Teachers, hobby clubs and home experimenters want to learn mobile robotics on a machine that does a whole job: drive to a household object, see it, lift it off the floor and carry it away. Bench arms can't travel, and small robot cars can't lift.

The product is a battery-powered four-wheel-drive rover with a five-axis arm, a two-finger gripper, a carrying tray and three cameras. It is driven over Wi-Fi from a phone or computer and sold as a kit. It works indoors on dry, level floors at 10 to 35 °C, crosses low door sills, turns on the spot between furniture and passes under a table with its arm folded. The owner assembles and repairs it with hand tools. It charges from a common 12 V battery charger, whose plug is given.

| Need | Target or limit |
|---|---|
| Yearly volume | 100 |
| Payload in the gripper | 1 kg at full reach, all round |
| Objects gripped | up to 60 mm across |
| Reach, from the upright axis that the arm turns on to the middle of the grip | at least 450 mm |
| Pick-up | from the floor in front of the rover |
| Tray | at least 160 x 110 mm inside, carries 20 N |
| Driving speed | at least 1.2 m/s |
| Supply and running time | 12 V, 4 h at 21 W average |
| Mass | 6.8 kg |
| Width | at most 400 mm |
| Height, arm folded for driving | at most 550 mm |
| Ground clearance | at least 25 mm |
| Charger plug | 5.5 x 2.1 mm |
| Kit price aim | about 900 dollars |

**Design reasoning**

**1. What one kilogram asks of the arm**

I plan for 525 mm from shoulder to grip. The payload alone then asks 9.81 N x 0.525 m = 5.2 N m of the shoulder. The arm's own weight adds an estimated 3.3 N m, so the shoulder must hold 8.5 N m. The elbow needs about 3.7 N m. The wrist needs 1.9 N m when the object sits out at the finger pads. These three figures settle the drives.

**2. Tray in front, arm behind**

The arm's turret is 128 mm across. With it midway between the axles, the tray would keep only 74 mm of inside depth, against the 110 asked. So the arm stands 64 mm behind the middle, and the tray gets 192 x 138 mm between its walls. The price is that the arm's axis lies only 36 mm ahead of the rear axle, so the rover is weak against loads held out behind.

A single link of 390 mm would put the wrist 594 mm high when upright, or 161 mm past the nose when laid down. Two links of 235 and 155 mm, plus 135 mm from wrist to grip, fold to about 465 mm above the floor.

**3. Turning on the spot without steering**

Castors would catch on sills, and steered wheels add joints. I use four driven wheels, 200 mm apart lengthwise and 316 mm across, and steer by speed difference.

With an estimated 7.8 kg plus payload, each wheel bears 21.6 N on average. At a friction of 1, a turn asks 21.6 x 100/158 x 0.0575 = 0.79 N m a wheel. A full tray raises that to 0.97. The 37 mm gearmotors give 0.8 N m for long. A limit of 3.2 A each would give 1.0 at peak, only 3% above the full tray's need, so the controller allows 3.5 A, which gives 1.1. At 225 rpm a 115 mm tyre runs 1.35 m/s.

The motors lie across the body, ahead of and behind the battery. That keeps the width to 354 mm over the hub caps and the floor 32 mm up.

**4. Shoulder and elbow: much torque in a flat drum**

A NEMA 17 stepper holds 0.59 N m. One 5:1 belt stage gives about 2.1 N m at speed, a quarter of the need. Two stages would do, but each takes a 63 mm pulley at 65 mm centres. Bought precision gearheads would eat the price aim.

I choose cycloidal reducers, built from needle rollers and milled acetal discs in printed housings:

- Shoulder: 35 lobes on 36 rollers. 0.59 x 35 x 75% = 15.5 N m peak and 11.5 rated, against 8.5.
- Elbow: 25 lobes on 26 rollers with a 0.42 N m motor. 7.8 N m peak and 5.8 rated, against 3.7.

The 75% is assumed and has to be measured; the shoulder needs at least 55%. Two discs run opposed on one cam, so their side loads largely cancel. Five hardened dowels take the torque through an aluminium carrier into the link, because the screws lose some of their clamping as the plastic link creeps.

A fixed stem runs through each hollow motor shaft and holds a magnet in front of a sensor in the link. The sensor reads the joint itself, so these two joints know their angles at power-up. The base is homed on its stop instead.

**5. The base carries tilt rather than torque**

On a level floor, the base has to accelerate the arm, and to hold it when the rover starts and stops, which asks about 0.9 N m. A 20:100 belt is enough: 0.59 x 5 x 95% = 2.8 N m. The tilting load goes into two 6808 bearings, 15 mm apart: 8.5 N m / 0.015 m = 570 N each. Their hollow spindle has an 18 mm bore for the 8.5 mm cable bundle, which twists there. A screw head stops the turret at 171° each way.

**6. Links that fit a desktop printer**

The upper arm is 312 mm long. I split it with a hooked scarf and three M4 screws, so that each half fits a 250 mm bed. Both halves are 15 mm thick, solid, and printed flat so that bending runs along the layers. The stress at the screw holes is estimated at 12 MPa reaching forward and 16 MPa over the back, still to be tested.

**7. A hand with three servos**

Servos suit the wrist because each holds motor, gears and sensor in one case. The pitch servo gives 2.0 N m for long, just above the 1.9 needed. A bearing opposite its horn shares the load.

One servo swings both jaws through meshing gear sectors: module 1.5 x 24 teeth = 36 mm between pivots. Sliding jaws would need guides that jam with dirt. Each jaw opens 55°, which leaves over 120 mm between the pads.

**8. Power, air and cables**

A 12.8 V, 7 Ah lithium iron phosphate block stores 90 Wh, or 4.3 h at 21 W. It lies low, on a floor hatch. A 25 A fuse and a 30 A switch feed one board, which holds the controllers, motor drivers and converters. The charging socket has its own 3 A fuse. A latching stop button sits on the tail, across the camera from the main switch. Its two contacts cut the wheel bridges and the stepper drivers directly, without the controllers.

Air enters by slots in the floor, rises past the board and leaves at the back of the front deck. On the arm the cables lie under covers and cross the joints mostly in braided sleeves.

**9. How each family is made at 100 a year**

- Housings, links, wheels and tray: filament prints. There are 32 different ones, and 32 moulds would never pay back at this volume.
- Print material: PETG, but ASA for the two mounts that hold hot steppers.
- Bearing seats, roller grooves and motor pilots: cut after printing, since their fits are finer than a print holds.
- Screw threads in prints: brass inserts for machine screws.
- Long prints: one round seat and one slot, so that uneven shrinkage doesn't strain them.
- Hubs, spindle, carriers, magnet cups and stem plugs: turned from 6061 aluminium.
- Cams: milled from 7075 aluminium, with a broached flat.
- Drive plate: laser-cut from 5052 aluminium.
- Tyres: moulded natural rubber, stretched from a 93.6 mm bore onto 96 mm rims.
- Bought: motors, servos, battery, bearings, rollers, dowels, belt, cameras and sensors.

**10. Order of assembly**

1. Before the kit is packed, melt in the inserts and press in bearings, pins and dowels. The owner then fits switch, stop button, socket, fuses and rear camera, and bolts the two tubs together.
2. Glue a thermistor on each wheel motor. Add the motors in their pods, then shelf, board and front shell. Wire the open tub.
3. Build the shoulder reducer, bolt it to the turret, and join turret, spindle and belt drive through the rear deck.
4. Draw the harness up the spindle as the deck goes on.
5. Add upper arm, elbow, forearm, wrist, gripper and wheels.
6. Lay and plug in the harness; close the covers, deck and tray.
7. Put the battery in last, from below.

For service, four screws free the battery hatch. With the tray off, a 150 x 106 mm window gives access to the board's plugs. Once the magnet cup is slackened and the motor's mount unscrewed, motor and stem draw out together and the gearing lies open.

**11. Check against the brief**

- Volume, 100 a year: to be tested, since the print hours for a kit aren't known yet. The housings need no moulds.
- Payload, 1 kg at full reach all round: missed. The joints hold it to the front and sides, the wrist with only 5% to spare when the object is at the pads. In the hollow of the jaws, 34 mm nearer, 1 kg asks 1.6 of the wrist's 2.0 N m. Behind, the estimate is 1 kg only up to 230 mm past the rear axle, and 0.5 kg up to 400 mm. With the arm stretched out, the rover may start and stop at 1 m/s² at most. The controller must enforce both. To lift 1 kg at full reach behind, the rover needs a foot that comes down behind its rear wheels; how far back has to be worked out.
- Objects up to 60 mm: the opening is met, over 120 mm between the pads. A 1 kg object must lie in the hollow of the jaws; pinched between the pads at 60 mm, about 0.4 kg is the estimated long-term limit. Pinching 1 kg takes a grip servo that holds about 2 N m for long, not 0.8; whether that is needed is a question for the buyer.
- Reach: met, 235 + 155 + 135 = 525 mm to the sides. To the front the arm must clear the tray; at 15° above level it reaches 507 mm.
- Floor pick-up: met. With the upper arm 20° above level, the forearm 40° below and the hand plumb, the jaw tips are 5 mm above the floor and 110 mm ahead of the nose.
- Tray: size met, 192 x 138 mm. The 20 N load is to be tested.
- Speed: met, 1.35 m/s at the motors' rated speed.
- Turning on the spot and door sills: to be tested. A turn with a full tray asks 0.97 of the wheel motors' 1.1 N m at peak. The 12% left would bear about 1.5 kg of foot and brakes.
- Supply and running time: met by calculation without the brakes, 12.8 V and 4.3 h at 21 W with a new battery. Four hours take 94% of its charge, so an aged one will fall short. What the brakes draw has still to be measured. Above 1.4 W on average, or to last four hours when aged, the rover needs a larger battery and bay.
- Mass: missed, about 7.8 kg estimated. Thick links and steel motors cost the extra kilogram. I see no cheap way to shed it, so I ask the buyer: may the rover weigh 7.8 kg, and somewhat more with foot and brakes?
- Width: met, 354 mm.
- Folded height: met, about 465 mm.
- Ground clearance: met, 32 mm.
- Driving over Wi-Fi: not shown. The three cameras send by Wi-Fi, but control from phone and computer, and a stop when the link drops, must be tested before release.
- Charger: the plug is met, with a 5.5 x 2.1 mm socket. Use of any common 12 V charger is missed. The charger must suit lithium iron phosphate, 14.6 V, and give less than 3 A. Either the kit includes one or the buyer agrees to supply it; that is open.
- Assembly with hand tools: met, since bearings, pins, dowels and inserts, which need a press and a hot tip, come fitted in the kit and in spare parts.
- Indoor use up to 35 °C: missed in long turning on the spot, otherwise to be tested. Long turning on the spot could heat the wheel motors to about 100 °C, too much for their PETG pods. There is no fan, so each wheel motor carries a thermistor, by which the controller pauses the turn at 60 °C, before the pods soften. How long a turn lasts until then has still to be measured. To turn without pauses, the motors need a fan or aluminium pods, yet to be worked out.
- Price: not costed; parts and print hours must be priced against the 900 dollars before release. Prints, standard motors and the home-built reducers serve it.

One more weak spot could hurt someone. The arm has no brakes, so it must be laid down before switching off. The main switch cuts all drives, and a raised arm then falls. Shoulder and elbow need brakes that hold the loaded arm without current; they cost mass and battery charge. The shoulder's can't sit behind its motor, where it would strike the tray as the arm turns to one side. The stop button cuts the wheels and the arm's steppers but leaves the servos holding still, since with the main switch alone the gripper would drop its load. Without brakes, a raised arm falls at this button too.

The model that follows still lacks the foot and the brakes. I won't release it until both are in.

design.py (build123d, millimetres) builds the pieces and their assembly, and ends with product, the parts list, where each made piece names the folder of its shop programs. Its other words: bodies: what moves as one, the first standing still; joins: how the copies of a body hold; joints: a tree, each at 0 in the pose drawn; couples: gears, screws, belts and cables; rolls: how it runs on the floor; cables: drawn only; order: each copy with the way it comes from, and how far; show: about six seconds of the product at work; along: threaded on before the wire is fixed; carries: the load of its use; yearly: how many are made in a year; spec: the ratings, loads, sizes and flows of such a product; drives: what moves each axis; tools: tool points with their payload. Part 1 of 4:

FILE: design.py
"""Scorpia: a printed four-wheel-drive rover with a five-axis arm, a gripper and three cameras."""
from functools import cache
from math import acos, atan2, cos, degrees, hypot, pi, radians, sin, sqrt, tan
from typing import NamedTuple

from build123d import *


# ---------------------------------------------------------------- pose and links
BASE_TURN, LEAN, FOLD, WRIST_UP, WRIST_ROLL, JAW_OPEN = -2, 20, 130, 41, -3, 55
BASE_Y, SHOULDER_Z = 64, 204
UPPER_ARM, FOREARM, GRIP_CENTRE = 235, 155, 135  # from the wrist to the middle of the jaws

# ---------------------------------------------------------------- fits and fasteners
FIT = 0.2  # a printed piece pushed into another
PRESS, METAL_PRESS = 0.08, 0.008  # interference of a bearing in a seat bored in a print, and in aluminium
SLIP = 0.02  # a shaft that slides into its bearing
LEAD, FINE_LEAD = 0.5, 0.3  # lead-in chamfers
PEG_PLAY = 0.4  # a printed peg stops so far short of the floor of its seat
DRIFT = 0.8  # two long prints may shrink so differently
CLEAR, COARSE = {2: 2.4, 2.5: 2.9, 3: 3.4, 4: 4.5}, {2.5: 3.1, 3: 3.6}  # ISO 273
CAP_HEAD = {2.5: 4.5, 3: 5.5, 4: 7}  # ISO 4762
HEAD_ROOM = {2.5: 5, 3: 6.2, 4: 8}
INSERT_LONG = 6
PILOT = 1.9  # for 2.2 mm thread-forming screws
JOINT_BEARING, CAM_BEARING, SMALL_BEARING, JAW_BEARING = (40, 52, 7), (12, 21, 5), (8, 16, 5), (4, 9, 4)  # 6808, 6801, 688, 684
JOINT_SHOULDER, JOINT_RIB = 43.5, 48  # what bears on the inner and on the outer ring of a 6808
MAGNET_D, MAGNET_H, MAGNET_SEAT_D = 6, 3, 6.1
SHIM = (4, 6, 1)
SLEEVE_D, BUNDLE_D = 12, 8.5
TIE_WIDE, TIE_THICK, TIE_BAR = 2.5, 0.8, (9, 1.6)  # a cable tie, and the bar that it goes round

# ---------------------------------------------------------------- bought units
NEMA_SIDE, NEMA_HOLES, NEMA_PILOT, NEMA_SHAFT, NEMA_SHAFT_LONG = 42.3, 31, 22, 5, 20  # NEMA 17 face
SHORT_STEPPER, LONG_STEPPER, ENCODER_CAP, FLAT, FLAT_Z = 38, 48, 8, 0.5, 5
SHAFT_BORE, BACK_RECESS = 3, (9, 3)  # of the hollow-shaft steppers
MOTOR_PLUG, PLUG_X, PLUG_Z = (5, 13, 5), NEMA_SIDE / 2 + 1, 5  # JST PH of six ways; the floor of its socket from the motor's axis, its middle from the motor's back
PLUG_GRIP = 0.04  # its friction lock: so much thicker than its socket
SERVO_BACK, SERVO_FRONT, SERVO_WIDE, SERVO_HIGH = -10, 30, 20, 40  # standard servo, from its shaft and its top
SERVO_TAB, SERVO_TAB_Z = 7.2, (-12.6, -10)
SERVO_HOLES = [(x, y) for x in (-14.5, 34.5) for y in (-5, 5)]
SERVO_MIDDLE, SERVO_POCKET = (-32, -13), SERVO_HIGH + 0.6  # the case clears its pocket's floor, so that it seats on its tabs
SERVO_LEAD_Z, GROMMET, SERVO_CONNECTOR = -37, (2, 6, 3.6), (9.6, 3.8, 22)  # the lead leaves at the shaft's end of the case
HORN_D, HORN_Z, HORN_CIRCLE = 20, (3, 5.6), 14
GEARBOX_D, GEARBOX_LONG, GEARBOX_OFFSET, GEARBOX_CIRCLE = 37, 24, 7, 31  # 37 mm gearmotor face
CAN_D, CAN_LONG, CAN_TABS, AXLE_D, AXLE_LONG, AXLE_BOSS = 36, 50, (12, 4), 6, 21, (12, 6)  # size 545 motor
BATTERY, BATTERY_Y, BATTERY_PLAY = (151, 94, 65), -29, 1  # 12 V 7 Ah block, on its side
BATTERY_TAB, TAB_X, TAB_INSET, RECEPTACLE = (6.3, 7, 0.8), 53, 12, (9, 21, 4.4)  # 6.3 mm tabs and their push-on receptacles
FOAM, FOAM_Y, FOAM_SQUEEZE = (140, 12, 3), -24, 1
FUSE_THREAD, FUSE_LONG, SMA_THREAD, SMA_LONG = 12, 45, 6.35, 9.5  # M12 x 1 panel fuse holder; 1/4-36 SMA socket
CAMERA_X, CAMERA_WIDE, CAMERA_HOLDER, CAMERA_BACK, LENS_D, LENS_HIGH = (-8, 28), 26, 4, -4.6, 10, 9
FLASH_AT, SWITCH_BODY, SWITCH_TABS = (18, 10), (30, 22), (5, 28)
BUTTON_THREAD, BUTTON_LONG, BUTTON_HEAD = 16, 28, (29, 19)  # M16 x 1 latching stop button
SENSOR, SENSOR_Z = (4, 2.2), (-47, -39)  # thermistor on a wheel motor: width and height, and its ends from the gearmotor's face
ENCODER_D, ENCODER_HOLES, ENCODER_PLUG, PCB = 20, [(-7.5, 0), (7.5, 0)], (0, 4, 3.1), 1.6

# ---------------------------------------------------------------- chassis
HALF, NOSE_Y, SPLIT_Y, TAIL_Y, WALL = 110, -165, -6, 130, 4
FLOOR_Z, SEAM_Z, SHELL_Z, TUB_Z = 32, 94, 143, 125
NOSE_R, TAIL_R, CHIN_Y, CHIN_R = 36, 15, -123, 12
INSIDE, INSIDE_Z = HALF - WALL, FLOOR_Z + WALL
FLANGE_X, FLANGE_THICK, DRIVER_HOLE = 79, 8, 8
FLANGE_SCREWS = [(x, z) for x in (-86, 86) for z in (54, 76)]
FLANGE_PEGS, FLANGE_PEG, SCREW_PILOT = [(-98, 65), (98, 65)], (8, 4), (10, 2)  # locate tub on tub, and shell and deck on the tubs
LAP_Y, LAP_THICK, LAP_SCREWS = (-31, 16), 8, [(8, 103), (8, 120)]
SIDE_SCREWS = [(-26, 120)]  # a spare fixing point in each side of the shell, closed by its screw
NOSE_SCREWS = [(-91.5, -146.5), (91.5, -146.5)]
WAIST_SCREWS = [(-98, -22), (98, -22)]
COLUMNS, COLUMN_D, COLUMN_SEAT = [(-100, 30), (100, 30), (-36, 120), (36, 120)], 14, 117
LENS_Z, BEZEL_D, LENS_RING_D = 124, 31, 18
CLAMP_SCREWS, CLAMP_BOSS_Z, CLAMP_SEAT = [(x, y) for x in (-7, 18) for y in (-19, 19)], 1.6, -2
LAMPS = [(70, 130), (70, 106)]
REAR_LENS_Z, SWITCH_AT, SWITCH_PANEL, SOCKET_AT, FUSES_AT = 108, (61, 108), 2, (60, 86), [(86, 94), (86, 113)]
BUTTON_AT = (-62, 98)  # above the rear motor and below the drive plate
VENTS, VENT = [(8 * k, 58) for k in range(-9, 10) if abs(k) not in (4, 5)] + [(-8 * k, 104) for k in (10, 11)], (26, 3)  # clear of columns and stop button
FLOOR_VENTS = [(8 * k, -98) for k in range(-6, 7)]  # air comes in under the board
DECK_VENTS, DECK_VENT = [(8 * k, 149) for k in range(-10, 11)], (12, 3)  # and leaves above it, to the rear
HATCH_HALF, HATCH_Y, HATCH_EAR, HATCH_GAP = BATTERY[0] / 2 + BATTERY_PLAY, (BATTERY_Y - BATTERY[1] / 2 - BATTERY_PLAY, 30), 12, 0.3
HATCH_BAY = (TAB_X - 11, TAB_X + 11, 58)  # passes the battery's receptacles and the bend of their leads
FRONT_HATCH_SCREWS, REAR_HATCH_SCREWS = ([(-83, y), (83, y)] for y in (-66, 20))
RIB_THICK, RIB_HIGH, FLOOR_TIE = 3, 7, (0, 44, INSIDE_Z + 2)
SHELF_POSTS, SHELF_HALF, SHELF_THICK = [(side * x, y) for side in (-1, 1) for x, y in ((40, -120), (83, -66), (83, -28))], 88, 3
SHELF_EARS, SHELF_WINDOWS = (-72, -22), [(side * 6, side * 62, *y) for side in (-1, 1) for y in ((-112, -89), (-75, -34))]
SHELF_Z = INSIDE_Z + BATTERY[2] + FOAM[2] - FOAM_SQUEEZE
BOARD, BOARD_Y, BOARD_Z = (150, 116), -74, 110
BOARD_HOLES = [(x, y) for x in (-70, 0, 70) for y in (-53, 53)] + [(x, -8) for x in (-70, -26, 70)]
SOCKETS = {  # on the main board
    "supply": (57, 42), "front left": (69, -42), "front right": (-69, -42), "rear left": (69, -20), "rear right": (-69, -20),
    "base motor": (-58, 52), "shoulder motor": (-41, 52), "elbow motor": (-24, 52),
    "base encoder": (-11, 52), "shoulder encoder": (10, 52), "elbow encoder": (20, 52), "wrist camera": (31, 52), "tail camera": (41, 52),
    "front left sensor": (69, -31), "front right sensor": (-69, -31), "rear left sensor": (69, 2), "rear right sensor": (-69, 2), "stop button": (-69, 20),
    "pitch servo": (-26, -22), "roll servo": (-8, 45.5), "grip servo": (15, 45.5), "nose camera": (12, -52), "green lamp": (38, -52), "clear lamp": (30, -52),
}
LID_HALF, LID_Y, LID_Z, LID_R, LID_WALL, LID_SEAT = 106, (-161, -8), (140, 161), (32, 8), 3, 148
CRADLE_HALF, CRADLE_Y, CRADLE_R = 108, (-164, -2), (33, 10)
DECK_WINDOW = (-75, 75, -136, -30, 12)  # in deck and cradle, under the tray: the board's plugs are reached through it
CRADLE_RIM = [(-165, 182), (-150, 186), (-122, 194), (-90, 196), (-55, 192), (-1, 182)]
TRAY_HALF, TRAY_Y, TRAY_R, TRAY_Z, TRAY_FLOOR, TRAY_WALL, TRAY_BLEND = 101.5, (-157.5, -8.5), (27, 8), 166, 176, 5.5, 3
TRAY_ROUND = (3.6, 1.4)  # of the rim, outside and inside
TRAY_RIM = [(-161, 204), (-150, 205), (-135, 210), (-108, 222), (-77, 227), (-40, 221), (-7, 208)]
TRAY_NOTCH = (59, 181)  # the shoulder motor swings through it
CRADLE_MOUTH = (70.5, -160)  # half its width, and where it begins to flare
SLOT_Y, SLOT_WIDE, SLOT_PITCH, SLOT_SLANT, SLOT_ENDS, SLOT_RAIL = -127, 18, 35, 30, (-120, -17), 5
TRAY_SCREWS, TRAY_SEAT = [(x, y) for y in (-20, -126) for x in (-81, 81)], 171
DECK_Z, DECK_THICK, DECK_NOSE = 146, 5, (30, 137)
HUMP_FLANK, HUMP_BLEND = [(64, DECK_Z), (96, 158)], 5
HUMP_LINE = [(SPLIT_Y, DECK_NOSE[1]), (18, 146), (45, 153), (80, 157), (110, 156), (TAIL_Y, 152)]

# ---------------------------------------------------------------- wheels
AXLE_Y, TYRE_D, TYRE_WIDE, WHEEL_X = 100, 115, 36, 140
AXLE_Z = TYRE_D / 2
TYRE_GROOVE, TYRE_DROP, TYRE_STRETCH = 9, 1.5, 2.4
RIM_D, RIM_WALL, COMB_HIGH, COMB_PITCH, COMB_WEB = 96, 3, 32, 10.5, 1.6
CAP_D, CAP_Z, CAP_DOME, CAP_HOLE = 32, (28, 32), 5, 5
CAP_SEAT, CAP_CIRCLE, CAP_SCREWS = 30.5, 23, 5
HUB_D, HUB_LONG, HUB_FLANGE, HUB_SET_Z = 16, 16, (30, 5), 4
MOTOR_X, POD_WALL, POD_HALF, POD_TOP, POD_SEAT = 127, 3.6, 22, (36.5, 30, 7), 116
POD_SCREWS, POD_PEGS, POD_PEG = [(-16, 25), (16, 25), (0, -18)], [(-8, 31), (8, 31)], (4, 3)  # about the axle

# ---------------------------------------------------------------- base axis
TURRET_Z, TURRET_RIM_Z, TURRET_TOP_Z, TURRET_D, TURRET_TOP_D = DECK_Z + 1, 156, 178, 128, 96
TURRET_NOTCH_Z = 168  # lets the arm lie back
PLATE_Z, PLATE_THICK = 110, 3
PLATE_X, PLATE_HALF, PLATE_R, PLATE_PILOT_D, PLATE_HOLE_D = (-92, 46), 36, 6, 22.5, 24  # from the base axis
PLATE_SCREWS = [(x, y) for x in (-40, 36) for y in (-29, 29)]
BELT_PITCH, BELT_WIDE, BELT_THICK, BELT_CENTRES, BELT_SWING, BELT_TAKE_UP = 2, 6, 1, 65, 5, 3  # GT2, 260 long
BASE_MOTOR_AT = (-BELT_CENTRES * cos(radians(BELT_SWING)), -BELT_CENTRES * sin(radians(BELT_SWING)))
BIG_TEETH, SMALL_TEETH, PULLEY_Z, PULLEY_WIDE, PULLEY_SET_Z = 100, 20, 113.6, 7.4, 12.7
SPINDLE_Z, SPINDLE_BORE, SPINDLE_PILOT, SPINDLE_CIRCLE, SPINDLE_SEAT = PULLEY_Z + 1 + PULLEY_WIDE, 18, (22, 3), 32, 118
SPINDLE_DOWEL_Z, SPINDLE_DOWEL_LONG = 117, 35
STOP_R, STOP_GROOVE, STOP_WEB = 50, (9, 4), 8  # a screw head in the deck stops the turret at 171 degrees each way
GROOVE_HALF, GROOVE_Z, GROOVE_MOUTH, GROOVE_TIE_Y = 6, 153, (-26, -36), -28  # the harness leaves the turret here
FOOT_Z, FOOT_HALF, FOOT_SEAT = 157, 30, 151.5
FOOT_SCREWS = [(x, y) for x in (-29, -17) for y in (-22, 22)]

# ---------------------------------------------------------------- cycloidal reducers, z from the motor's face
ECCENTRIC, LOBE_PLAY = 0.6, 0.1
SHOULDER_LOBES, SHOULDER_RING_R, ELBOW_LOBES, ELBOW_RING_R = 35, 32, 25, 25.5
CHAMBER, CHAMBER_ROOM = (4, 18), 0.4
PIN_D, PIN_LONG, PIN_SEAT_D, PIN_END = 3, 15.8, 3.1, 20  # DIN 5402 needle rollers
DISC_THICK, DISC_LIP_D, CAM_MIDDLE, CAM_COLLAR_D, CAM_STEP_D, CAM_ENDS = 6, 19, 11, 14, 9.6, (FLAT_Z, 23.5)
CAM_SEATS = ((CAM_MIDDLE - 0.5 - CAM_BEARING[2], CAM_MIDDLE - 0.5), (CAM_MIDDLE + 0.5, CAM_MIDDLE + 0.5 + CAM_BEARING[2]))
CAM_SEAT_D, CAM_NOSE_D, CAM_BORE = CAM_BEARING[0] - SLIP, SMALL_BEARING[0] - SLIP, NEMA_SHAFT + SLIP
DOWEL_D, DOWEL_LONG, DOWEL_Z, DOWEL_CIRCLE, DOWELS = 5, 45, 4.6, 32, 5  # five divides both numbers of lobes, so a disc fits on in any clocking
DOWEL_SEAT, DOWEL_FLOOR = DOWEL_D + 0.1, DOWEL_Z + DOWEL_LONG + 0.6  # a dowel's hole in a print, and its floor in a link
BUSH_D, BUSH_LONG = 7, 12
CARRIER_BORE, DOWEL_HOLE, DISC_HOLE = 11, 4.98, BUSH_D + 2 * ECCENTRIC + 0.05
LINK_TAP = (3, 2.5, 8, 10)  # thread, core, depth of thread, depth of core
RING_SCREW_Z, RING_SCREW_LONG, SHOULDER_CLOCK = 39.8, {"shoulder": 16, "elbow": 13}, 34
BEARING_Z, OUTPUT_Z, NOSE_D, LINK_GRIP = (21, 30), 37, 60, 14
STEM_D, STEM_HOLE, STEM_END, STEM_PLUG, CUP_D, CUP_Z = 2.5, 2.6, 44, 2.4, 9, 36  # the stem holds the magnet still while the encoder turns with the link
PLUG_D = BACK_RECESS[0] - 0.1
STEM_FLAT, CUP_SCREW_LONG, KEY_HOLE, KEY_CLOCK = STEM_D / 2 - 0.3, 3, 2.2, 18  # the key's way runs between a dowel and a link screw
LOCATOR, LOCATOR_HOLE = (3, 8), 2.98  # ISO 2338 pins, pressed into reamed holes
LOCATOR_OUT, LOCATOR_SLOT = 2, (3.8, 3.02, 2.4)  # how far they stand out, and their radial slots
ENCODER_Z, ENCODER_GROOVE = 50, (7, 25, 1.5)

# ---------------------------------------------------------------- arm: z along the joint axes, y along the link
SHOULDER_FACE, DRUM_D, DRUM_Z, SHOULDER_RING_D = -35, 82, (-2, 26), 78
BELL_SQUARE, BELL_Z, BELL_CIRCLE, BELL_SCREWS, BELL_SEAT = (47, 6), -15, 73, 6, -6
ARM_Z, COVER_Z, COVER_WALL, COVER_GRIP = (9, 24), 35, 1.6, 6
ARM_FRONT = [(-31, 27), (-19, 54), (-8, 85), (3, 121), (8, 153), (5, 177), (0, 190), (-10, 200)]
ARM_BACK = [(39, 13), (32, 40), (29, 70), (30, 100), (33, 130), (37, 165), (39, 201), (36, 231)]
ARM_ROOT_D, ARM_HEAD_D, COVER_ROOT_D = 82, 72, 78
COVER_FRONT = [(-29, 26), (-12, 62), (6, 108), (14, 150), (9, 181), (0, 200)]
COVER_BACK = [(37, 12), (28, 38), (24, 75), (25, 110), (31, 159), (36, 200)]
COVER_SCREWS, COVER_TOP_SCREW, COVER_WINDOW = [(-31, 0), (31, 0)], (8, 194), (19, 192)
# The scarf between upper arm and arm head: x, y and radius of each corner. Each tongue grows toward its root, and a hook keeps it from sliding.
# 1 kg at full reach bends it with 5.7 N m, which gives 12 MPa at the edges of its holes
SCARF_LANDS = (12, 22, 27.5)  # the flats that the bolts draw together
SCARF = [(5, 119, 2), (SCARF_LANDS[0], 126, 3), (SCARF_LANDS[0], 137, 8), (SCARF_LANDS[1], 151, 5), (SCARF_LANDS[1], 162, 5),
         (30, 169, 1), (30, 172, 1), (SCARF_LANDS[2], 174, 2), (SCARF_LANDS[2], 188, 3), (35, 192, 2)]
SCARF_BOLTS = [(132, 4, 1), (157, 10, 1), (182, 6, -1)]  # y, grip and the way each points; the third goes in from the back
ARM_PORTS = [(5, 57), (12, 90)]
ARM_TIES = [(16, 110), (19, 175)]
ELBOW_FACE, ELBOW_CLOCK, ELBOW_RING_D = 42, -40, 68
HOUSING_COLLAR, HOUSING_Z = (49, 6), (-20, -11, 11)  # side and corner of the square collar; its mouth, its root, and where the housing is round
HOUSING_CIRCLE, HOUSING_SCREWS, HOUSING_THREAD, HOUSING_SEAT, HOUSING_LIP = 64, 12, 2.5, 12, (57.6, 1.6)
RECESS_END = (7, 8, 3.4)  # middle, length and width of a slot that blunts the feather edge where a counterbore leaves the taper
FORE_THICK, FORE_ROOT_D, FORE_END_R, FORE_BOX = 15, 67, 20, (13, 116)
FORE_EDGE = [(31, 13), (23, 32), (16, 56), (11.5, 86), (11.5, 100), (FORE_BOX[0], FORE_BOX[1])]
FORE_PORTS, FORE_TIE_Y, CHANNEL, CHANNEL_FLOOR = (46, 94), 62, (13, 24, 108), -4
FORE_COVER, FORE_COVER_THICK, FORE_COVER_SCREWS = (56, 17, 116), 1.6, [(-24, 0), (24, 0), (0, 112)]
ELBOW_RANGE, SLEEVE_WAY, LEAD_SLOT = (-130, 135), 18, (9, 4.4)  # the slot passes a servo's plug
PITCH_TOP = FORE_THICK - SERVO_TAB_Z[0]  # the top of the pitch servo's case, whose tabs lie on the forearm's outer face
IDLER_LIP, LEAD_TUNNEL_Z = 1.4, -5  # between that servo and the idler bearing; where its lead passes into the channel
FORE_BOX_Z = SERVO_POCKET - PITCH_TOP + IDLER_LIP + SMALL_BEARING[2]

# ---------------------------------------------------------------- wrist and gripper: x right, y forward, z up
ROLL_TOP, HORN_GRIP = 71, 3.4
HORN_BORE = (7, 12)  # round the horn's middle screw, and between the heads of the other four
YOKE_Y, YOKE_Z = (23, ROLL_TOP + SERVO_TAB_Z[0]), (-15, 9)
HORN_CHEEK_X, HORN_CHEEK_R = (PITCH_TOP + 5, PITCH_TOP + 12), 13
CHEEK_X, CHEEK_STEPS = -20, [(YOKE_Y[1], 5), (35, 6.5), (7, 8)]  # the idler cheek's inner face; where each step begins, and how thick it is
CHEEK_END, CHEEK_R, CHEEK_NOTCH = -9, 2, (14, 7)  # behind the notch's y its top drops to this z
CHEEK_SCREWS, CHEEK_GRIP = [(45, -6.5), (45, 4.5)], 2
FRAME_X, FRAME_BACK, FRAME_LOW, FRAME_CORNER = (-38, 27), 72.6, -13, 10
STALK_HALF, STALK_FRONT, STALK_SCREWS = 7.5, 79, [(-3.6, 30.2), (3.6, 30.2)]
PIVOT_X, PIVOT_Y, GRIP_TOP = 18, 96, 13.4
JAW_Z, GEAR_Z, GEAR_MODULE, GEAR_TEETH, GEAR_BACKLASH = (-14.5, 26), 14.6, 1.5, 24, 0.25
PEDESTAL_D, PEDESTAL_Z = 9, JAW_Z[1] - 2 * (JAW_BEARING[2] + SHIM[2])
STUB_D, STUB_COLLAR_D, STUB_LONG = SMALL_BEARING[0] - SLIP, 10.4, SMALL_BEARING[2] - 0.4
JAW_LINE = [(-17, 66), (-17, 84), (-6, 84), (21, 29), (9, 8), (-3, 16), (11, 33), (-9, 63)]  # shut, x outward from the pivot
JAW_ROOM, JAW_FIRST_TOOTH = (23.5, 15), (135, 127.5)  # left, right
JAW_RIB, JAW_RIB_Z = [(0, 31), (7, 24), (12, 33), (-7, 61)], (3, 12)
PAD, PAD_R, PAD_Y = (12, 36, 1), 2, 73
CASE_X, CASE_Y, CASE_Z, CASE_WALL, CASE_LID = (-24, 16), (67, 85), (34, 67), 2, 2
CASE_LENS, CASE_VENTS, CASE_VENT_Z, CASE_PINHOLE = (6, 52.2), (-7, -11.5, -16), (42, 63), (71, 63)
LID_SCREWS, CASE_PORT, LEAD_HOLE, ANTENNA_AT = [(-18, 36.5), (10, 36.5)], (-15, 47), 9, (-17, 60)

# ---------------------------------------------------------------- leads
POWER_D, MOTOR_LEAD_D, SERVO_LEAD_D, LEAD_D, WIRE_D, RIBBON, COAX_D = 3.5, 3, 2.5, 2, 1.6, 1.3, 1.2
LEAD_Z, BEND, BUNDLE_BEND = 127, 3.2, 3.8

CUT, CENTRE = Mode.SUBTRACT, [(0, 0)]
FLIP, UPRIGHT = Rot(180, 0, 0), Rot(0, 0, 90)
ACROSS, FORWARD = Plane.YZ, Plane.XZ  # sketches in (y, z), offset along +x; in (x, z), offset along -y


# ================================================================ features
def circle_of(d, count, start=0):
    return [(d / 2 * cos(radians(start + 360 * k / count)), d / 2 * sin(radians(start + 360 * k / count))) for k in range(count)]


def square_of(side):
    return [(x * side / 2, y * side / 2) for x in (-1, 1) for y in (-1, 1)]


def prism(sketch, a, b, on=Plane.XY, mode=Mode.ADD):
    extrude(on.offset(a) * sketch, b - a, dir=on.z_dir, mode=mode)


def rod(d, a, b, at=CENTRE, on=Plane.XY, mode=Mode.ADD):
    with BuildSketch(mode=Mode.PRIVATE) as s:
        with Locations(*at):
            Circle(d / 2)
    prism(s.sketch, a, b, on, mode)


def bore(d, a, b, at=CENTRE, on=Plane.XY):
    rod(d, a, b, at, on, CUT)


def lead_in(d, z, way, at=CENTRE, on=Plane.XY, size=LEAD):
    """Chamfers the mouth at z of a bore that runs on along way (1 or -1)."""
    radii = (d / 2 + size, d / 2)[::way]
    with Locations(*[on.location * Pos(x, y, z + way * size / 2) for x, y in at]):
        Cone(*radii, size, mode=CUT)


def seat(d, a, b, at=CENTRE, on=Plane.XY):
    """A bore with a lead-in at its mouth a."""
    bore(d, a, b, at, on)
    lead_in(d, a, 1 if b > a else -1, at, on)


def spigot(d, a, b, at=CENTRE, on=Plane.XY):
    """A round boss with a lead-in at its free end b."""
    way = 1 if b > a else -1
    rod(d, a, b - way * LEAD, at, on)
    with Locations(*[on.location * Pos(x, y, b - way * LEAD / 2) for x, y in at]):
        Cone(*(d / 2, d / 2 - LEAD)[::way], LEAD)


def peg(size, z, way, at, on=Plane.XY):
    spigot(size[0], z, z + way * size[1], at, on)


def peg_seat(size, z, way, at, on=Plane.XY):
    seat(size[0] + FIT, z, z + way * (size[1] + PEG_PLAY), at, on)


def drift_slots(d, play, a, b, at, toward=(0, 0), on=Plane.XY, lead=0):
    """Holes drawn out by play along the line to the place that locates the piece; lead chamfers their mouths at a."""
    for x, y in at:
        slot, mouth = (slots([(x, y)], wide + play, wide, degrees(atan2(y - toward[1], x - toward[0]))) for wide in (d, d + 2 * lead))
        prism(slot, a, b, on, CUT)
        if lead:
            loft([on.offset(a) * mouth, on.offset(a + (lead if b > a else -lead)) * slot], mode=CUT)


def locating_seats(size, z, way, at, on=Plane.XY, play=2 * DRIFT):
    """Over a set of pegs: the first seat is round, the second a slot that points at it, and the others stand clear."""
    (d, high), (first, second, *others) = size, at
    floor = z + way * (high + PEG_PLAY)
    peg_seat(size, z, way, [first], on)
    drift_slots(d + FIT, play, z, floor, [second], first, on, LEAD)
    if others:
        bore(d + FIT + play, z, floor, others, on)


def insert_holes(size, z, way, at, on=Plane.XY, deep=INSERT_LONG + 1.5):
    bore(size + 1, z, z + way * deep, at, on)


def screw_holes(size, top, head, bottom, at, on=Plane.XY):
    """Counterbored clearance holes: open at top, the head bears at head."""
    bore(CLEAR[size], head, bottom, at, on)
    bore(HEAD_ROOM[size], top, head, at, on)


def countersunk_holes(z, way, long, at):
    """For ISO 10642 M3 heads that lie flush at z; the holes run on along way."""
    with Locations(*[(x, y, z + way * 0.93) for x, y in at]):
        Cone(*(3.36, 1.5)[::way], 1.86, mode=CUT)
    bore(CLEAR[3], z, z + way * long, at)


def plan(x0, x1, y0, y1, front_r=0, back_r=None):
    """A rectangle with its corners at y0 and at y1 rounded."""
    with BuildSketch(mode=Mode.PRIVATE) as s:
        with Locations(((x0 + x1) / 2, (y0 + y1) / 2)):
            Rectangle(abs(x1 - x0), abs(y1 - y0))
        for y, r in ((y0, front_r), (y1, front_r if back_r is None else back_r)):
            if r:
                fillet([v for v in s.vertices() if abs(v.Y - y) < 1e-6 and min(abs(v.X - x0), abs(v.X - x1)) < 1e-6], r)
    return s.sketch


def centred(long, wide):
    return plan(-long / 2, long / 2, -wide / 2, wide / 2)


def block(x0, x1, y0, y1, z0, z1, r=0, mode=Mode.ADD):
    prism(plan(x0, x1, y0, y1, r), z0, z1, mode=mode)


def outline(points, r=0):
    with BuildSketch(mode=Mode.PRIVATE) as s:
        with BuildLine():
            Polyline(*points, close=True)
        make_face()
        if r:
            fillet(s.vertices(), r)
    return s.sketch


def under(curve, low, drop=0):
    """The area between a smooth line and the level low."""
    points = [(u, v - drop) for u, v in curve]
    with BuildSketch(mode=Mode.PRIVATE) as s:
        with BuildLine():
            Spline(*points)
            Polyline(points[-1], (points[-1][0], low), (points[0][0], low), points[0])
        make_face()
    return s.sketch


def slots(at, long, wide, angle=0):
    with BuildSketch(mode=Mode.PRIVATE) as s:
        with Locations(*at):
            SlotOverall(long, wide, rotation=angle)
    return s.sketch


def turned(profile):
    """Revolves (radius, z) points about Z."""
    revolve(Plane.XZ * outline(profile), Axis.Z)


def tie_way(place):
    """A channel under a bar in the face at place, for a tie round a bundle that runs along its y."""
    half, deep, room = TIE_BAR[0] / 2, TIE_BAR[1], TIE_THICK + 0.4
    channel = plan(-half - room, half + room, -deep - room, 0) - plan(-half, half, -deep, 0)
    prism(channel, -1.6, 1.6, Plane(place * FORWARD.location), CUT)


def rims(part, z):
    """The outer edges of the faces that lie level at z."""
    return [e for f in part.faces().filter_by(Plane.XY) if abs(f.center().Z - z) < 1e-4 for e in f.outer_wire().edges()]


def pulley_d(teeth):
    return teeth * BELT_PITCH / pi - 0.5


HORN_SCREWS = circle_of(HORN_CIRCLE, 4, 45)
LINK_SCREWS = circle_of(DOWEL_CIRCLE, DOWELS)
DOWEL_AT = circle_of(DOWEL_CIRCLE, DOWELS, 180)
GEARBOX_SCREWS = [(x, y + GEARBOX_OFFSET) for x, y in circle_of(GEARBOX_CIRCLE, 6) if abs(y) > 1]
CAP_AT = circle_of(CAP_CIRCLE, CAP_SCREWS, 90)
BELL_AT = circle_of(BELL_CIRCLE, BELL_SCREWS, 180 / (SHOULDER_LOBES + 1))  # between the ring pins
HOUSING_AT = circle_of(HOUSING_CIRCLE, HOUSING_SCREWS)
BELL_LOCATORS = circle_of(BELL_CIRCLE, 3, 180 / (SHOULDER_LOBES + 1) + 180 / BELL_SCREWS)  # between the screws
HOUSING_LOCATORS = circle_of(HOUSING_CIRCLE, 3, 180 / HOUSING_SCREWS)
SPINDLE_AT, SPINDLE_DOWEL_AT = circle_of(SPINDLE_CIRCLE, 4, 45), circle_of(SPINDLE_CIRCLE, 1, 90)
PLATE_POSTS, STOP_AT = [(x, BASE_Y + y) for x, y in PLATE_SCREWS], [(0, BASE_Y + STOP_R)]

# ================================================================ frames
TURRET = Pos(0, BASE_Y, 0) * Rot(0, 0, BASE_TURN)
SHOULDER = TURRET * Plane(origin=(0, 0, SHOULDER_Z), x_dir=(0, 1, 0), z_dir=(1, 0, 0)).location
UPPER = SHOULDER * Rot(0, 0, -LEAN)
FORE = UPPER * Pos(0, UPPER_ARM) * Rot(0, 0, FOLD)
WRIST = FORE * Pos(0, FOREARM) * Rot(0, 0, -WRIST_UP) * Rot(0, 90, 0)
HAND = WRIST * Rot(0, WRIST_ROLL, 0)
HOUSING_ON_ARM = Pos(0, UPPER_ARM, ELBOW_FACE) * Rot(0, 180, 0) * Rot(0, 0, ELBOW_CLOCK)
SHOULDER_ON_ARM, ELBOW_ON_FORE = Pos(0, 0, SHOULDER_FACE), Pos(0, 0, ELBOW_FACE) * Rot(0, 180, 0)
FORE_TIE = Pos(0, FORE_TIE_Y, CHANNEL_FLOOR) * Rot(0, 180, 0)
PITCH_ON_FORE = Pos(0, FOREARM, -PITCH_TOP) * Rot(0, 0, -90) * FLIP
PITCH_ON_WRIST = Plane(origin=(PITCH_TOP, 0, 0), x_dir=(0, -1, 0), z_dir=(1, 0, 0)).location
ROLL_ON_WRIST = Plane(origin=(0, ROLL_TOP, 0), x_dir=(1, 0, 0), z_dir=(0, 1, 0)).location
GRIP_ON_HAND = Pos(-PIVOT_X, PIVOT_Y, GRIP_TOP)
LEFT_JAW = HAND * Pos(-PIVOT_X, PIVOT_Y) * Rot(0, 0, JAW_OPEN)
RIGHT_JAW = HAND * Pos(PIVOT_X, PIVOT_Y) * Rot(0, 0, -JAW_OPEN)
BASE_MOTOR = Pos(0, BASE_Y, PLATE_Z) * Pos(*BASE_MOTOR_AT)
CORNERS = {"front left": (1, -1), "front right": (-1, -1), "rear left": (1, 1), "rear right": (-1, 1)}
AXLES = [Plane(origin=(0, end * AXLE_Y, AXLE_Z), x_dir=(0, side, 0), z_dir=(side, 0, 0)).location for side, end in CORNERS.values()]
NOSE_CAMERA = Plane(origin=(0, NOSE_Y + WALL + CAMERA_HOLDER, LENS_Z), x_dir=(0, 0, -1), z_dir=(0, -1, 0)).location
TAIL_CAMERA = Plane(origin=(0, TAIL_Y - WALL - CAMERA_HOLDER, REAR_LENS_Z), x_dir=(0, 0, -1), z_dir=(0, 1, 0)).location
CAMERA_ON_HAND = Plane(origin=(CASE_LENS[0], CASE_Y[1] - CASE_WALL - CAMERA_HOLDER, CASE_LENS[1]), x_dir=(-1, 0, 0), z_dir=(0, 1, 0)).location
TO_FRONT, TO_BACK = Rot(90, 0, 0), Rot(-90, 0, 0)  # turn +z to -y, and to +y


class Reducer(NamedTuple):
    """The places in one cycloidal reducer whose output stands at angle to its housing."""
    housing: Location
    link: Location
    lobes: int
    radius: float
    motor: float
    angle: float

    @property
    def output(self):
        return self.housing * Rot(0, 0, self.angle)

    @property
    def stem(self):
        """Stem and cup stand still with the housing, their screw in line with the output ring's key hole."""
        return self.output * Rot(0, 0, KEY_CLOCK)

    def throw(self, k):
        """The direction of eccentric k in the housing."""
        return 180 * k - 90 - self.lobes * self.angle

    @property
    def cam(self):
        return self.housing * Rot(0, 0, self.throw(0))

    def eccentric(self, k):
        return self.housing * Rot(0, 0, self.throw(k)) * Pos(ECCENTRIC, 0)

    def disc(self, k):
        centre = self.eccentric(k) * Rot(0, 0, self.angle - self.throw(k))
        return centre * (Pos(0, 0, CAM_SEATS[1][0] + DISC_THICK) * FLIP if k else Pos(0, 0, CAM_SEATS[0][1] - DISC_THICK))

    def pins(self):
        return [self.housing * Pos(x, y, (CHAMBER[0] + PIN_END - PIN_LONG) / 2) for x, y in circle_of(2 * self.radius, self.lobes + 1)]


REDUCERS = {
    "shoulder": Reducer(SHOULDER * SHOULDER_ON_ARM, UPPER * SHOULDER_ON_ARM, SHOULDER_LOBES, SHOULDER_RING_R, LONG_STEPPER, SHOULDER_CLOCK - LEAN),
    "elbow": Reducer(UPPER * HOUSING_ON_ARM, FORE * ELBOW_ON_FORE, ELBOW_LOBES, ELBOW_RING_R, SHORT_STEPPER, -FOLD - ELBOW_CLOCK),
}


# ================================================================ chassis
def motor_seats(y):
    """Bores the pads inside both side walls for a gearmotor and for the pegs and inserts of its pod."""
    r = (GEARBOX_D + 1) / 2
    with BuildSketch(mode=Mode.PRIVATE) as teardrop:  # prints without support
        with Locations((y, AXLE_Z + GEARBOX_OFFSET)):
            Circle(r)
            Rectangle(r, r, rotation=45, align=Align.MIN)
    for side in (-1, 1):
        prism(teardrop.sketch, side * (INSIDE - WALL - 1), side * HALF, ACROSS, CUT)
        insert_holes(3, side * HALF, -side, [(y + u, AXLE_Z + v) for u, v in POD_SCREWS], ACROSS, deep=2 * WALL)
        locating_seats(POD_PEG, side * HALF, -side, [(y + u, AXLE_Z + v) for u, v in POD_PEGS], ACROSS, DRIFT)


def camera_window(place):
    """The lens hole, the ring round it, the flash hole and four pilot holes, in a wall in front of a camera."""
    on, face = Plane(place), CAMERA_HOLDER + WALL
    with BuildSketch(mode=Mode.PRIVATE) as ring:
        Circle(BEZEL_D / 2)
        with Locations(FLASH_AT):
            Circle(4.5)
        with Locations((0.75 * FLASH_AT[0], 0.75 * FLASH_AT[1])):
            Rectangle(8, 6, rotation=degrees(atan2(FLASH_AT[1], FLASH_AT[0])))
        Circle(BEZEL_D / 2 - 2.5, mode=CUT)
    prism(ring.sketch, face - 1, face, on, CUT)
    bore(LENS_RING_D, face - 1.5, face, on=on)
    seat(LENS_D + 2 * FIT, CAMERA_HOLDER, face, on=on)
    bore(4, CAMERA_HOLDER, face, [FLASH_AT], on)
    rod(6, CLAMP_BOSS_Z, CAMERA_HOLDER, CLAMP_SCREWS, on)
    bore(PILOT, CLAMP_BOSS_Z, face, CLAMP_SCREWS, on)


def hatch_plan(gap=0):
    with BuildSketch(mode=Mode.PRIVATE) as s:
        add(plan(gap - HATCH_HALF, HATCH_HALF - gap, HATCH_Y[0] + gap, HATCH_Y[1] - gap, 2))
        add(plan(HATCH_BAY[0] + gap, HATCH_BAY[1] - gap, 0, HATCH_BAY[2] - gap, 4))
        for (left, y), (right, _) in (FRONT_HATCH_SCREWS, REAR_HATCH_SCREWS):
            add(slots([(0, y)], right - left + HATCH_EAR - 2 * gap, HATCH_EAR - 2 * gap))
    return s.sketch


def hatch_way(at):
    """The battery's opening in the floor, and two bosses that guide the battery and take the hatch's screws."""
    for side, (x, y) in zip((-1, 1), at):
        block(side * HATCH_HALF, x + side * (HATCH_EAR / 2 + RIB_THICK), y - HATCH_EAR / 2 - RIB_THICK, y + HATCH_EAR / 2 + RIB_THICK, INSIDE_Z, INSIDE_Z + 10)
    prism(hatch_plan(), FLOOR_Z, INSIDE_Z, mode=CUT)
    insert_holes(3, INSIDE_Z, 1, at)


def make_battery_hatch():
    """Lies flush in the floor and carries the battery"""
    behind = BATTERY_Y + BATTERY[1] / 2 + BATTERY_PLAY
    with BuildPart() as hatch:
        prism(hatch_plan(HATCH_GAP), FLOOR_Z, INSIDE_Z)
        for side in (-1, 1):
            block(side * 10, side * 40, behind, behind + RIB_THICK, INSIDE_Z, INSIDE_Z + RIB_HIGH)
        countersunk_holes(FLOOR_Z, 1, WALL, FRONT_HATCH_SCREWS + REAR_HATCH_SCREWS)
    return hatch.part


def make_front_tub():
    slope = (CHIN_Y - NOSE_Y) / (SEAM_Z - FLOOR_Z)
    with BuildPart() as skin:
        loft([Plane.XY.offset(FLOOR_Z) * plan(-HALF, HALF, CHIN_Y, SPLIT_Y, CHIN_R, 0), Plane.XY.offset(SEAM_Z) * plan(-HALF, HALF, NOSE_Y, SPLIT_Y, NOSE_R, 0)])
        prism(plan(-HALF - 1, HALF + 1, NOSE_Y + 0.6, SPLIT_Y, NOSE_R + 1, 0), FLOOR_Z, SEAM_Z, mode=Mode.INTERSECT)  # blunts the chin's upper edge
    with BuildPart() as tub:
        add(skin.part)
        loft([Plane.XY.offset(INSIDE_Z) * plan(-INSIDE, INSIDE, CHIN_Y - slope * WALL + WALL + 1, SPLIT_Y + 1, CHIN_R - 2, 0),
              Plane.XY.offset(SEAM_Z) * plan(-INSIDE, INSIDE, NOSE_Y + WALL + 1, SPLIT_Y + 1, NOSE_R - WALL, 0)], mode=CUT)
        for side, (x, y) in zip((-1, 1), NOSE_SCREWS):
            block(x - side * 8.5, side * (HALF + 9), NOSE_Y - 9, y + 8.5, FLOOR_Z + 20, SEAM_Z, 8.5)
            block(side * (INSIDE - WALL), side * (INSIDE + 1), -AXLE_Y - POD_HALF, -AXLE_Y + POD_HALF, FLOOR_Z + 1, SEAM_Z)
            block(side * FLANGE_X, side * INSIDE, SPLIT_Y - FLANGE_THICK, SPLIT_Y, INSIDE_Z, SEAM_Z)
            prism(outline([(side * INSIDE, 72), (side * INSIDE, SEAM_Z), (side * 92, SEAM_Z), (side * 92, 86)]), 30, -SPLIT_Y, FORWARD)
        add(skin.part, mode=Mode.INTERSECT)
        block(-60, 60, HATCH_Y[0] - RIB_THICK, HATCH_Y[0], INSIDE_Z, INSIDE_Z + RIB_HIGH)  # locates the battery
        rod(10, INSIDE_Z, SHELF_Z, SHELF_POSTS)
        hatch_way(FRONT_HATCH_SCREWS)
        prism(slots(FLOOR_VENTS, *VENT, 90), FLOOR_Z, INSIDE_Z, mode=CUT)
        insert_holes(3, SHELF_Z, -1, SHELF_POSTS)
        peg(SCREW_PILOT, SEAM_Z, 1, NOSE_SCREWS + WAIST_SCREWS)
        insert_holes(4, SEAM_Z + SCREW_PILOT[1], -1, NOSE_SCREWS + WAIST_SCREWS, deep=9)
        peg(FLANGE_PEG, -SPLIT_Y, -1, FLANGE_PEGS, FORWARD)
        insert_holes(4, -SPLIT_Y, 1, FLANGE_SCREWS, FORWARD, deep=FLANGE_THICK)
        motor_seats(-AXLE_Y)
    return tub.part


def make_front_shell():
    ledge = LID_Z[0]
    with BuildPart() as shell:
        prism(plan(-HALF, HALF, NOSE_Y, SPLIT_Y, NOSE_R, 0), SEAM_Z, SHELL_Z)
        chamfer([e for e in rims(shell.part, SEAM_Z) if e.center().Y < SPLIT_Y - 1], 0.6)
        fillet([e for e in rims(shell.part, SHELL_Z) if e.center().Y < SPLIT_Y - 1], 2.4)
        prism(plan(NOSE_Y - 10, SPLIT_Y, SEAM_Z, SHELL_Z, 0, 6), -HALF, HALF, ACROSS, Mode.INTERSECT)
        room, neck = plan(-INSIDE, INSIDE, NOSE_Y + WALL, SPLIT_Y + 1, NOSE_R - WALL, 0), plan(3 - INSIDE, INSIDE - 3, NOSE_Y + WALL + 3, SPLIT_Y + 1, NOSE_R - WALL - 3, 0)
        prism(room, SEAM_Z, ledge - 5, mode=CUT)
        loft([Plane.XY.offset(ledge - 5) * room, Plane.XY.offset(ledge - 1.5) * neck], mode=CUT)
        prism(neck, ledge - 1.5, ledge, mode=CUT)
        prism(plan(-LID_HALF - 0.6, LID_HALF + 0.6, LID_Y[0] - 0.6, SPLIT_Y + 1, LID_R[0] + 0.6, 0), ledge, SHELL_Z, mode=CUT)
        rod(17, SEAM_Z, ledge, NOSE_SCREWS + WAIST_SCREWS)
        for side in (-1, 1):
            block(side * (INSIDE - LAP_THICK), side * INSIDE, *LAP_Y, SEAM_Z, TUB_Z - 1)
            insert_holes(3, side * INSIDE, -side, LAP_SCREWS, ACROSS, deep=LAP_THICK)
            insert_holes(3, side * HALF, -side, SIDE_SCREWS, ACROSS)
        bore(CLEAR[4] + DRIFT, SEAM_Z, ledge, NOSE_SCREWS + WAIST_SCREWS)
        locating_seats(SCREW_PILOT, SEAM_Z, 1, NOSE_SCREWS + WAIST_SCREWS)
        camera_window(NOSE_CAMERA)
        bore(5 + FIT, -NOSE_Y - WALL, -NOSE_Y, LAMPS, FORWARD)
    return shell.part


def make_rear_tub():
    tail = -TAIL_Y
    with BuildPart() as tub:
        prism(plan(-HALF, HALF, SPLIT_Y, TAIL_Y, 0, TAIL_R), FLOOR_Z, TUB_Z)
        chamfer([e for e in rims(tub.part, TUB_Z) if e.center().Y > SPLIT_Y + 1], 0.4)
        prism(plan(-INSIDE, INSIDE, SPLIT_Y - 1, TAIL_Y - WALL, 0, TAIL_R - WALL), INSIDE_Z, TUB_Z, mode=CUT)
        rod(COLUMN_D, INSIDE_Z, TUB_Z, COLUMNS)
        for side in (-1, 1):
            block(side * (INSIDE - WALL), side * INSIDE, AXLE_Y - POD_HALF, AXLE_Y + POD_HALF, INSIDE_Z, SEAM_Z)
            block(side * FLANGE_X, side * INSIDE, SPLIT_Y, SPLIT_Y + FLANGE_THICK, INSIDE_Z, SEAM_Z - FIT)
            bore(CLEAR[3], side * INSIDE, side * HALF, LAP_SCREWS, ACROSS)
        hatch_way(REAR_HATCH_SCREWS)
        block(-8, 8, FLOOR_TIE[1] - 6, FLOOR_TIE[1] + 6, INSIDE_Z, FLOOR_TIE[2], 2)
        tie_way(Pos(*FLOOR_TIE))
        bore(6, FLOOR_Z, INSIDE_Z, PLATE_POSTS)  # a long key reaches the screws that set the belt
        locating_seats(FLANGE_PEG, -SPLIT_Y, -1, FLANGE_PEGS, FORWARD)
        bore(CLEAR[4], -SPLIT_Y, -SPLIT_Y - FLANGE_THICK, FLANGE_SCREWS[:2], FORWARD)
        drift_slots(CLEAR[4], DRIFT, -SPLIT_Y, -SPLIT_Y - FLANGE_THICK, FLANGE_SCREWS[2:], FLANGE_PEGS[0], FORWARD)
        bore(DRIVER_HOLE, tail, tail + WALL, FLANGE_SCREWS, FORWARD)  # a straight driver reaches the flange's screws
        peg(SCREW_PILOT, TUB_Z, 1, COLUMNS)
        bore(HEAD_ROOM[4] + DRIFT, FLOOR_Z, COLUMN_SEAT, COLUMNS)
        bore(CLEAR[4], COLUMN_SEAT, TUB_Z + SCREW_PILOT[1], COLUMNS[:1])
        drift_slots(CLEAR[4], DRIFT, COLUMN_SEAT, TUB_Z + SCREW_PILOT[1], COLUMNS[1:], COLUMNS[0])
        motor_seats(AXLE_Y)
        # Rear camera, main switch, charging socket, fuses, stop button and vents
        camera_window(TAIL_CAMERA)
        prism(Pos(*SWITCH_AT) * centred(SWITCH_BODY[0] + FIT, SWITCH_BODY[1] + FIT), tail, tail + WALL, FORWARD, CUT)
        prism(Pos(*SWITCH_AT) * centred(SWITCH_BODY[0] + 4, SWITCH_BODY[1] + FIT), tail + SWITCH_PANEL, tail + WALL, FORWARD, CUT)
        bore(8 + FIT, tail, tail + WALL, [SOCKET_AT], FORWARD)
        bore(FUSE_THREAD + 2 * FIT, tail, tail + WALL, FUSES_AT, FORWARD)
        bore(BUTTON_THREAD + 2 * FIT, tail, tail + WALL, [BUTTON_AT], FORWARD)
        prism(slots(VENTS, *VENT, 90), tail, tail + WALL, FORWARD, CUT)
    return tub.part

def make_rear_deck():
    axis, (_, outer, wide) = [(0, BASE_Y)], JOINT_BEARING
    (foot, _), (crest, top) = HUMP_FLANK
    with BuildSketch() as valley:
        with BuildLine():
            for side in (-1, 1):
                Spline(*[(side * x, z) for x, z in HUMP_FLANK], tangents=[(side, 0), (side, 0.2)])
            Line((-foot, DECK_Z), (foot, DECK_Z))
            Line((-crest, top), (crest, top))
        make_face()
    with BuildPart() as deck:
        prism(plan(-HALF, HALF, SPLIT_Y, TAIL_Y, 0, TAIL_R), TUB_Z, top)
        prism(under(HUMP_LINE, TUB_Z), -HALF, HALF, ACROSS, Mode.INTERSECT)
        fillet([e for e in deck.edges() if e.bounding_box().min.Z > TUB_Z + 1 and e.center().Y > SPLIT_Y + 1], HUMP_BLEND)
        prism(valley.sketch, -SPLIT_Y, -TAIL_Y, FORWARD, CUT)
        rod(TURRET_D - 2, TUB_Z, DECK_Z, axis)
        # Hollow underneath, with ribs from the bearing boss to the rim
        block(-INSIDE, INSIDE, SPLIT_Y + WALL, DECK_NOSE[0] - 5, TUB_Z, DECK_NOSE[1] - WALL, 3, CUT)
        block(-SHELF_HALF, SHELF_HALF, SPLIT_Y, SPLIT_Y + WALL, TUB_Z, DECK_NOSE[1] - WALL, mode=CUT)  # lets the leads through
        block(-INSIDE, INSIDE, DECK_NOSE[0] - 8, TAIL_Y - WALL, TUB_Z, DECK_Z - DECK_THICK, TAIL_R - WALL, CUT)
        low, high = TUB_Z, DECK_Z - DECK_THICK
        rod(outer + 14, low, high, axis)
        rod(COLUMN_D + 2 * DRIFT, low, high, COLUMNS)
        rod(11, low, high, PLATE_POSTS + STOP_AT)
        for y in {y for _, y in PLATE_POSTS}:
            block(-INSIDE, INSIDE, y - 2, y + 2, low, high)
        block(-2, 2, BASE_Y, TAIL_Y - WALL, low, high)
        block(0, INSIDE, BASE_Y - 2, BASE_Y + 2, low, high)
        bore(JOINT_RIB, TUB_Z, DECK_Z, axis)
        seat(outer - PRESS, TUB_Z, TUB_Z + wide, axis)
        seat(outer - PRESS, DECK_Z, TURRET_Z - wide, axis)
        locating_seats(SCREW_PILOT, TUB_Z, 1, COLUMNS)
        insert_holes(4, TUB_Z + SCREW_PILOT[1] + PEG_PLAY, 1, COLUMNS)
        insert_holes(3, TUB_Z, 1, PLATE_POSTS)
        insert_holes(4, DECK_Z, -1, STOP_AT)
    return deck.part


def make_front_deck():
    low, high = LID_Z
    with BuildPart() as lid:
        prism(plan(-LID_HALF, LID_HALF, *LID_Y, *LID_R), low, high)
        prism(plan(LID_WALL - LID_HALF, LID_HALF - LID_WALL, LID_Y[0] + LID_WALL, LID_Y[1] - LID_WALL, LID_R[0] - LID_WALL, LID_R[1] - LID_WALL), low, high - LID_WALL, mode=CUT)
        rod(13, low, high, NOSE_SCREWS + WAIST_SCREWS)
        rod(8, high - 9, high, TRAY_SCREWS)
        bore(HEAD_ROOM[4], high, LID_SEAT, NOSE_SCREWS + WAIST_SCREWS)
        drift_slots(CLEAR[4], DRIFT, LID_SEAT, low, NOSE_SCREWS + WAIST_SCREWS, (0, sum(LID_Y) / 2))
        insert_holes(2.5, high, -1, TRAY_SCREWS)
        prism(plan(*DECK_WINDOW), high - LID_WALL, high, mode=CUT)
        prism(slots(DECK_VENTS, *DECK_VENT, 90), -LID_Y[1], LID_WALL - LID_Y[1], FORWARD, CUT)
    return lid.part


def make_tray_cradle():
    gap, (mouth, flare) = 0.5, CRADLE_MOUTH
    with BuildPart() as cradle:
        prism(plan(-CRADLE_HALF, CRADLE_HALF, *CRADLE_Y, *CRADLE_R), LID_Z[1], TRAY_RIM[0][1])
        chamfer(rims(cradle.part, LID_Z[1]), 1.5)
        prism(under(CRADLE_RIM, LID_Z[1]), -HALF, HALF, ACROSS, Mode.INTERSECT)
        prism(plan(-TRAY_HALF - gap, TRAY_HALF + gap, TRAY_Y[0] - gap, TRAY_Y[1] + gap, TRAY_R[0] + gap, TRAY_R[1]), TRAY_Z, TRAY_RIM[0][1], mode=CUT)
        half = [(mouth, TRAY_Y[0] + 1), (mouth, flare), (mouth + flare - NOSE_Y, NOSE_Y)]
        prism(outline(half + [(-x, y) for x, y in half[::-1]]), TRAY_Z, TRAY_RIM[0][1], mode=CUT)
        prism(plan(*DECK_WINDOW), LID_Z[1], TRAY_Z, mode=CUT)
        block(-TRAY_NOTCH[0], TRAY_NOTCH[0], TRAY_Y[1], 0, TRAY_NOTCH[1] - 1, TRAY_RIM[0][1], mode=CUT)
        bore(CLEAR[2.5] + DRIFT, LID_Z[1], TRAY_Z, TRAY_SCREWS)
    return cradle.part


def make_tray():
    top = max(z for _, z in TRAY_RIM) + 5
    run = (top - TRAY_FLOOR) * tan(radians(SLOT_SLANT))
    with BuildSketch() as windows:
        for y in (SLOT_Y + k * SLOT_PITCH for k in range(4)):
            add(outline([(y, TRAY_FLOOR + 1), (y + SLOT_WIDE, TRAY_FLOOR + 1), (y + SLOT_WIDE - run, top), (y - run, top)]))
        add(under(TRAY_RIM, TRAY_Z, SLOT_RAIL), mode=Mode.INTERSECT)
        add(plan(*SLOT_ENDS, TRAY_Z, top), mode=Mode.INTERSECT)
    with BuildSketch() as notch:
        add(plan(-TRAY_NOTCH[0], TRAY_NOTCH[0], TRAY_NOTCH[1], top, 3, 0))
        add(plan(-TRAY_NOTCH[0] - 8, TRAY_NOTCH[0] + 8, TRAY_RIM[-1][1] + 2, top))
        fillet([v for v in notch.vertices() if abs(v.X) < TRAY_NOTCH[0] + 1 and v.Y > TRAY_RIM[-1][1]], 6)
    with BuildPart() as tray:
        prism(plan(-TRAY_HALF, TRAY_HALF, *TRAY_Y, *TRAY_R), TRAY_Z, top)
        prism(plan(TRAY_WALL - TRAY_HALF, TRAY_HALF - TRAY_WALL, TRAY_Y[0] + TRAY_WALL, TRAY_Y[1] - TRAY_WALL, TRAY_R[0] - TRAY_WALL, TRAY_R[1] - 2), TRAY_FLOOR, top, mode=CUT)
        fillet(rims(tray.part, TRAY_FLOOR), TRAY_BLEND)
        prism(under(TRAY_RIM, TRAY_Z), -HALF, HALF, ACROSS, Mode.INTERSECT)
        rim = tray.faces().sort_by(Axis.Z)[-1]
        outside, inside = rim.outer_wire().edges(), rim.inner_wires()[0].edges()
        fillet(outside, TRAY_ROUND[0])
        fillet([tray.edges().sort_by_distance(e @ 0.5)[0] for e in inside], TRAY_ROUND[1])
        prism(notch.sketch, -TRAY_Y[1] - 1, TRAY_WALL + 1 - TRAY_Y[1], FORWARD, CUT)
        for side in (-1, 1):
            prism(windows.sketch, side * (TRAY_HALF - TRAY_WALL - TRAY_BLEND), side * HALF, ACROSS, CUT)
        bore(HEAD_ROOM[2.5], TRAY_FLOOR, TRAY_SEAT, TRAY_SCREWS)
        bore(COARSE[2.5], TRAY_SEAT, TRAY_Z, TRAY_SCREWS)
    return tray.part


def make_board_shelf():
    """Holds the battery down through a foam strip, and carries the main board"""
    posts = [(x, y + BOARD_Y) for x, y in BOARD_HOLES]
    with BuildPart() as shelf:
        block(-BOARD[0] / 2, BOARD[0] / 2, BOARD_Y - BOARD[1] / 2, BOARD_Y + BOARD[1] / 2, SHELF_Z, SHELF_Z + SHELF_THICK, 5)
        block(-SHELF_HALF, SHELF_HALF, *SHELF_EARS, SHELF_Z, SHELF_Z + SHELF_THICK, 5)
        for window in SHELF_WINDOWS:
            block(*window, SHELF_Z, SHELF_Z + SHELF_THICK, 6, CUT)
        rod(8, SHELF_Z, BOARD_Z, posts)
        insert_holes(3, BOARD_Z, -1, posts)
        bore(CLEAR[3], SHELF_Z, SHELF_Z + SHELF_THICK, SHELF_POSTS)
    return shelf.part


def make_camera_clamp():
    """Presses a camera against the inside of a wall"""
    back, side = CAMERA_BACK - 2, CAMERA_WIDE / 2
    with BuildPart() as clamp:
        block(CAMERA_X[0] - 1.8, CAMERA_X[1] + 1.8, -side - 2, side + 2, back, CLAMP_BOSS_Z, 1)
        for x in {x for x, _ in CLAMP_SCREWS}:
            prism(slots([(x, 0)], 2 * CLAMP_SCREWS[1][1] + 7, 7, 90), back, CLAMP_BOSS_Z)
        block(CAMERA_X[0] - FIT, CAMERA_X[1] + FIT, -side - FIT, side + FIT, CAMERA_BACK, CAMERA_HOLDER, mode=CUT)
        block(15, 27, -11, 0, back, CAMERA_BACK, 1, CUT)
        bore(CLEAR[2], back, CAMERA_HOLDER, CLAMP_SCREWS)
        bore(4.8, back, CLAMP_SEAT, CLAMP_SCREWS)
    return clamp.part


def make_main_board():
    with BuildPart() as board:
        block(-BOARD[0] / 2, BOARD[0] / 2, -BOARD[1] / 2, BOARD[1] / 2, 0, PCB)
        bore(3.2, 0, PCB, BOARD_HOLES)
    return board.part


# ================================================================ wheels: z outward along the axle
def make_motor_pod():
    face, centre = MOTOR_X + POD_WALL, [(0, GEARBOX_OFFSET)]
    with BuildPart() as pod:
        with BuildSketch(Plane.XY.offset(HALF)):
            add(plan(-POD_HALF, POD_HALF, GEARBOX_OFFSET, POD_TOP[0]))
            with Locations(*centre):
                Circle(POD_HALF)
            with Locations(POD_SCREWS[2]):
                Circle(5.5)
        extrude(amount=face - HALF)
        prism(outline([(POD_TOP[0], HALF + POD_TOP[2]), (POD_TOP[1], face), (POD_TOP[0], face)]), -POD_HALF, POD_HALF, ACROSS, CUT)
        seat(GEARBOX_D + 2 * FIT, HALF, MOTOR_X, centre)
        bore(AXLE_BOSS[0] + FIT, MOTOR_X, face)
        bore(CLEAR[3], MOTOR_X, face, GEARBOX_SCREWS)
        bore(HEAD_ROOM[3], face, POD_SEAT, POD_SCREWS)
        bore(COARSE[3], POD_SEAT, HALF, POD_SCREWS[:2])
        drift_slots(CLEAR[3], DRIFT, POD_SEAT, HALF, POD_SCREWS[2:], (0, POD_PEGS[0][1]))
        peg(POD_PEG, HALF, -1, POD_PEGS)
    return pod.part
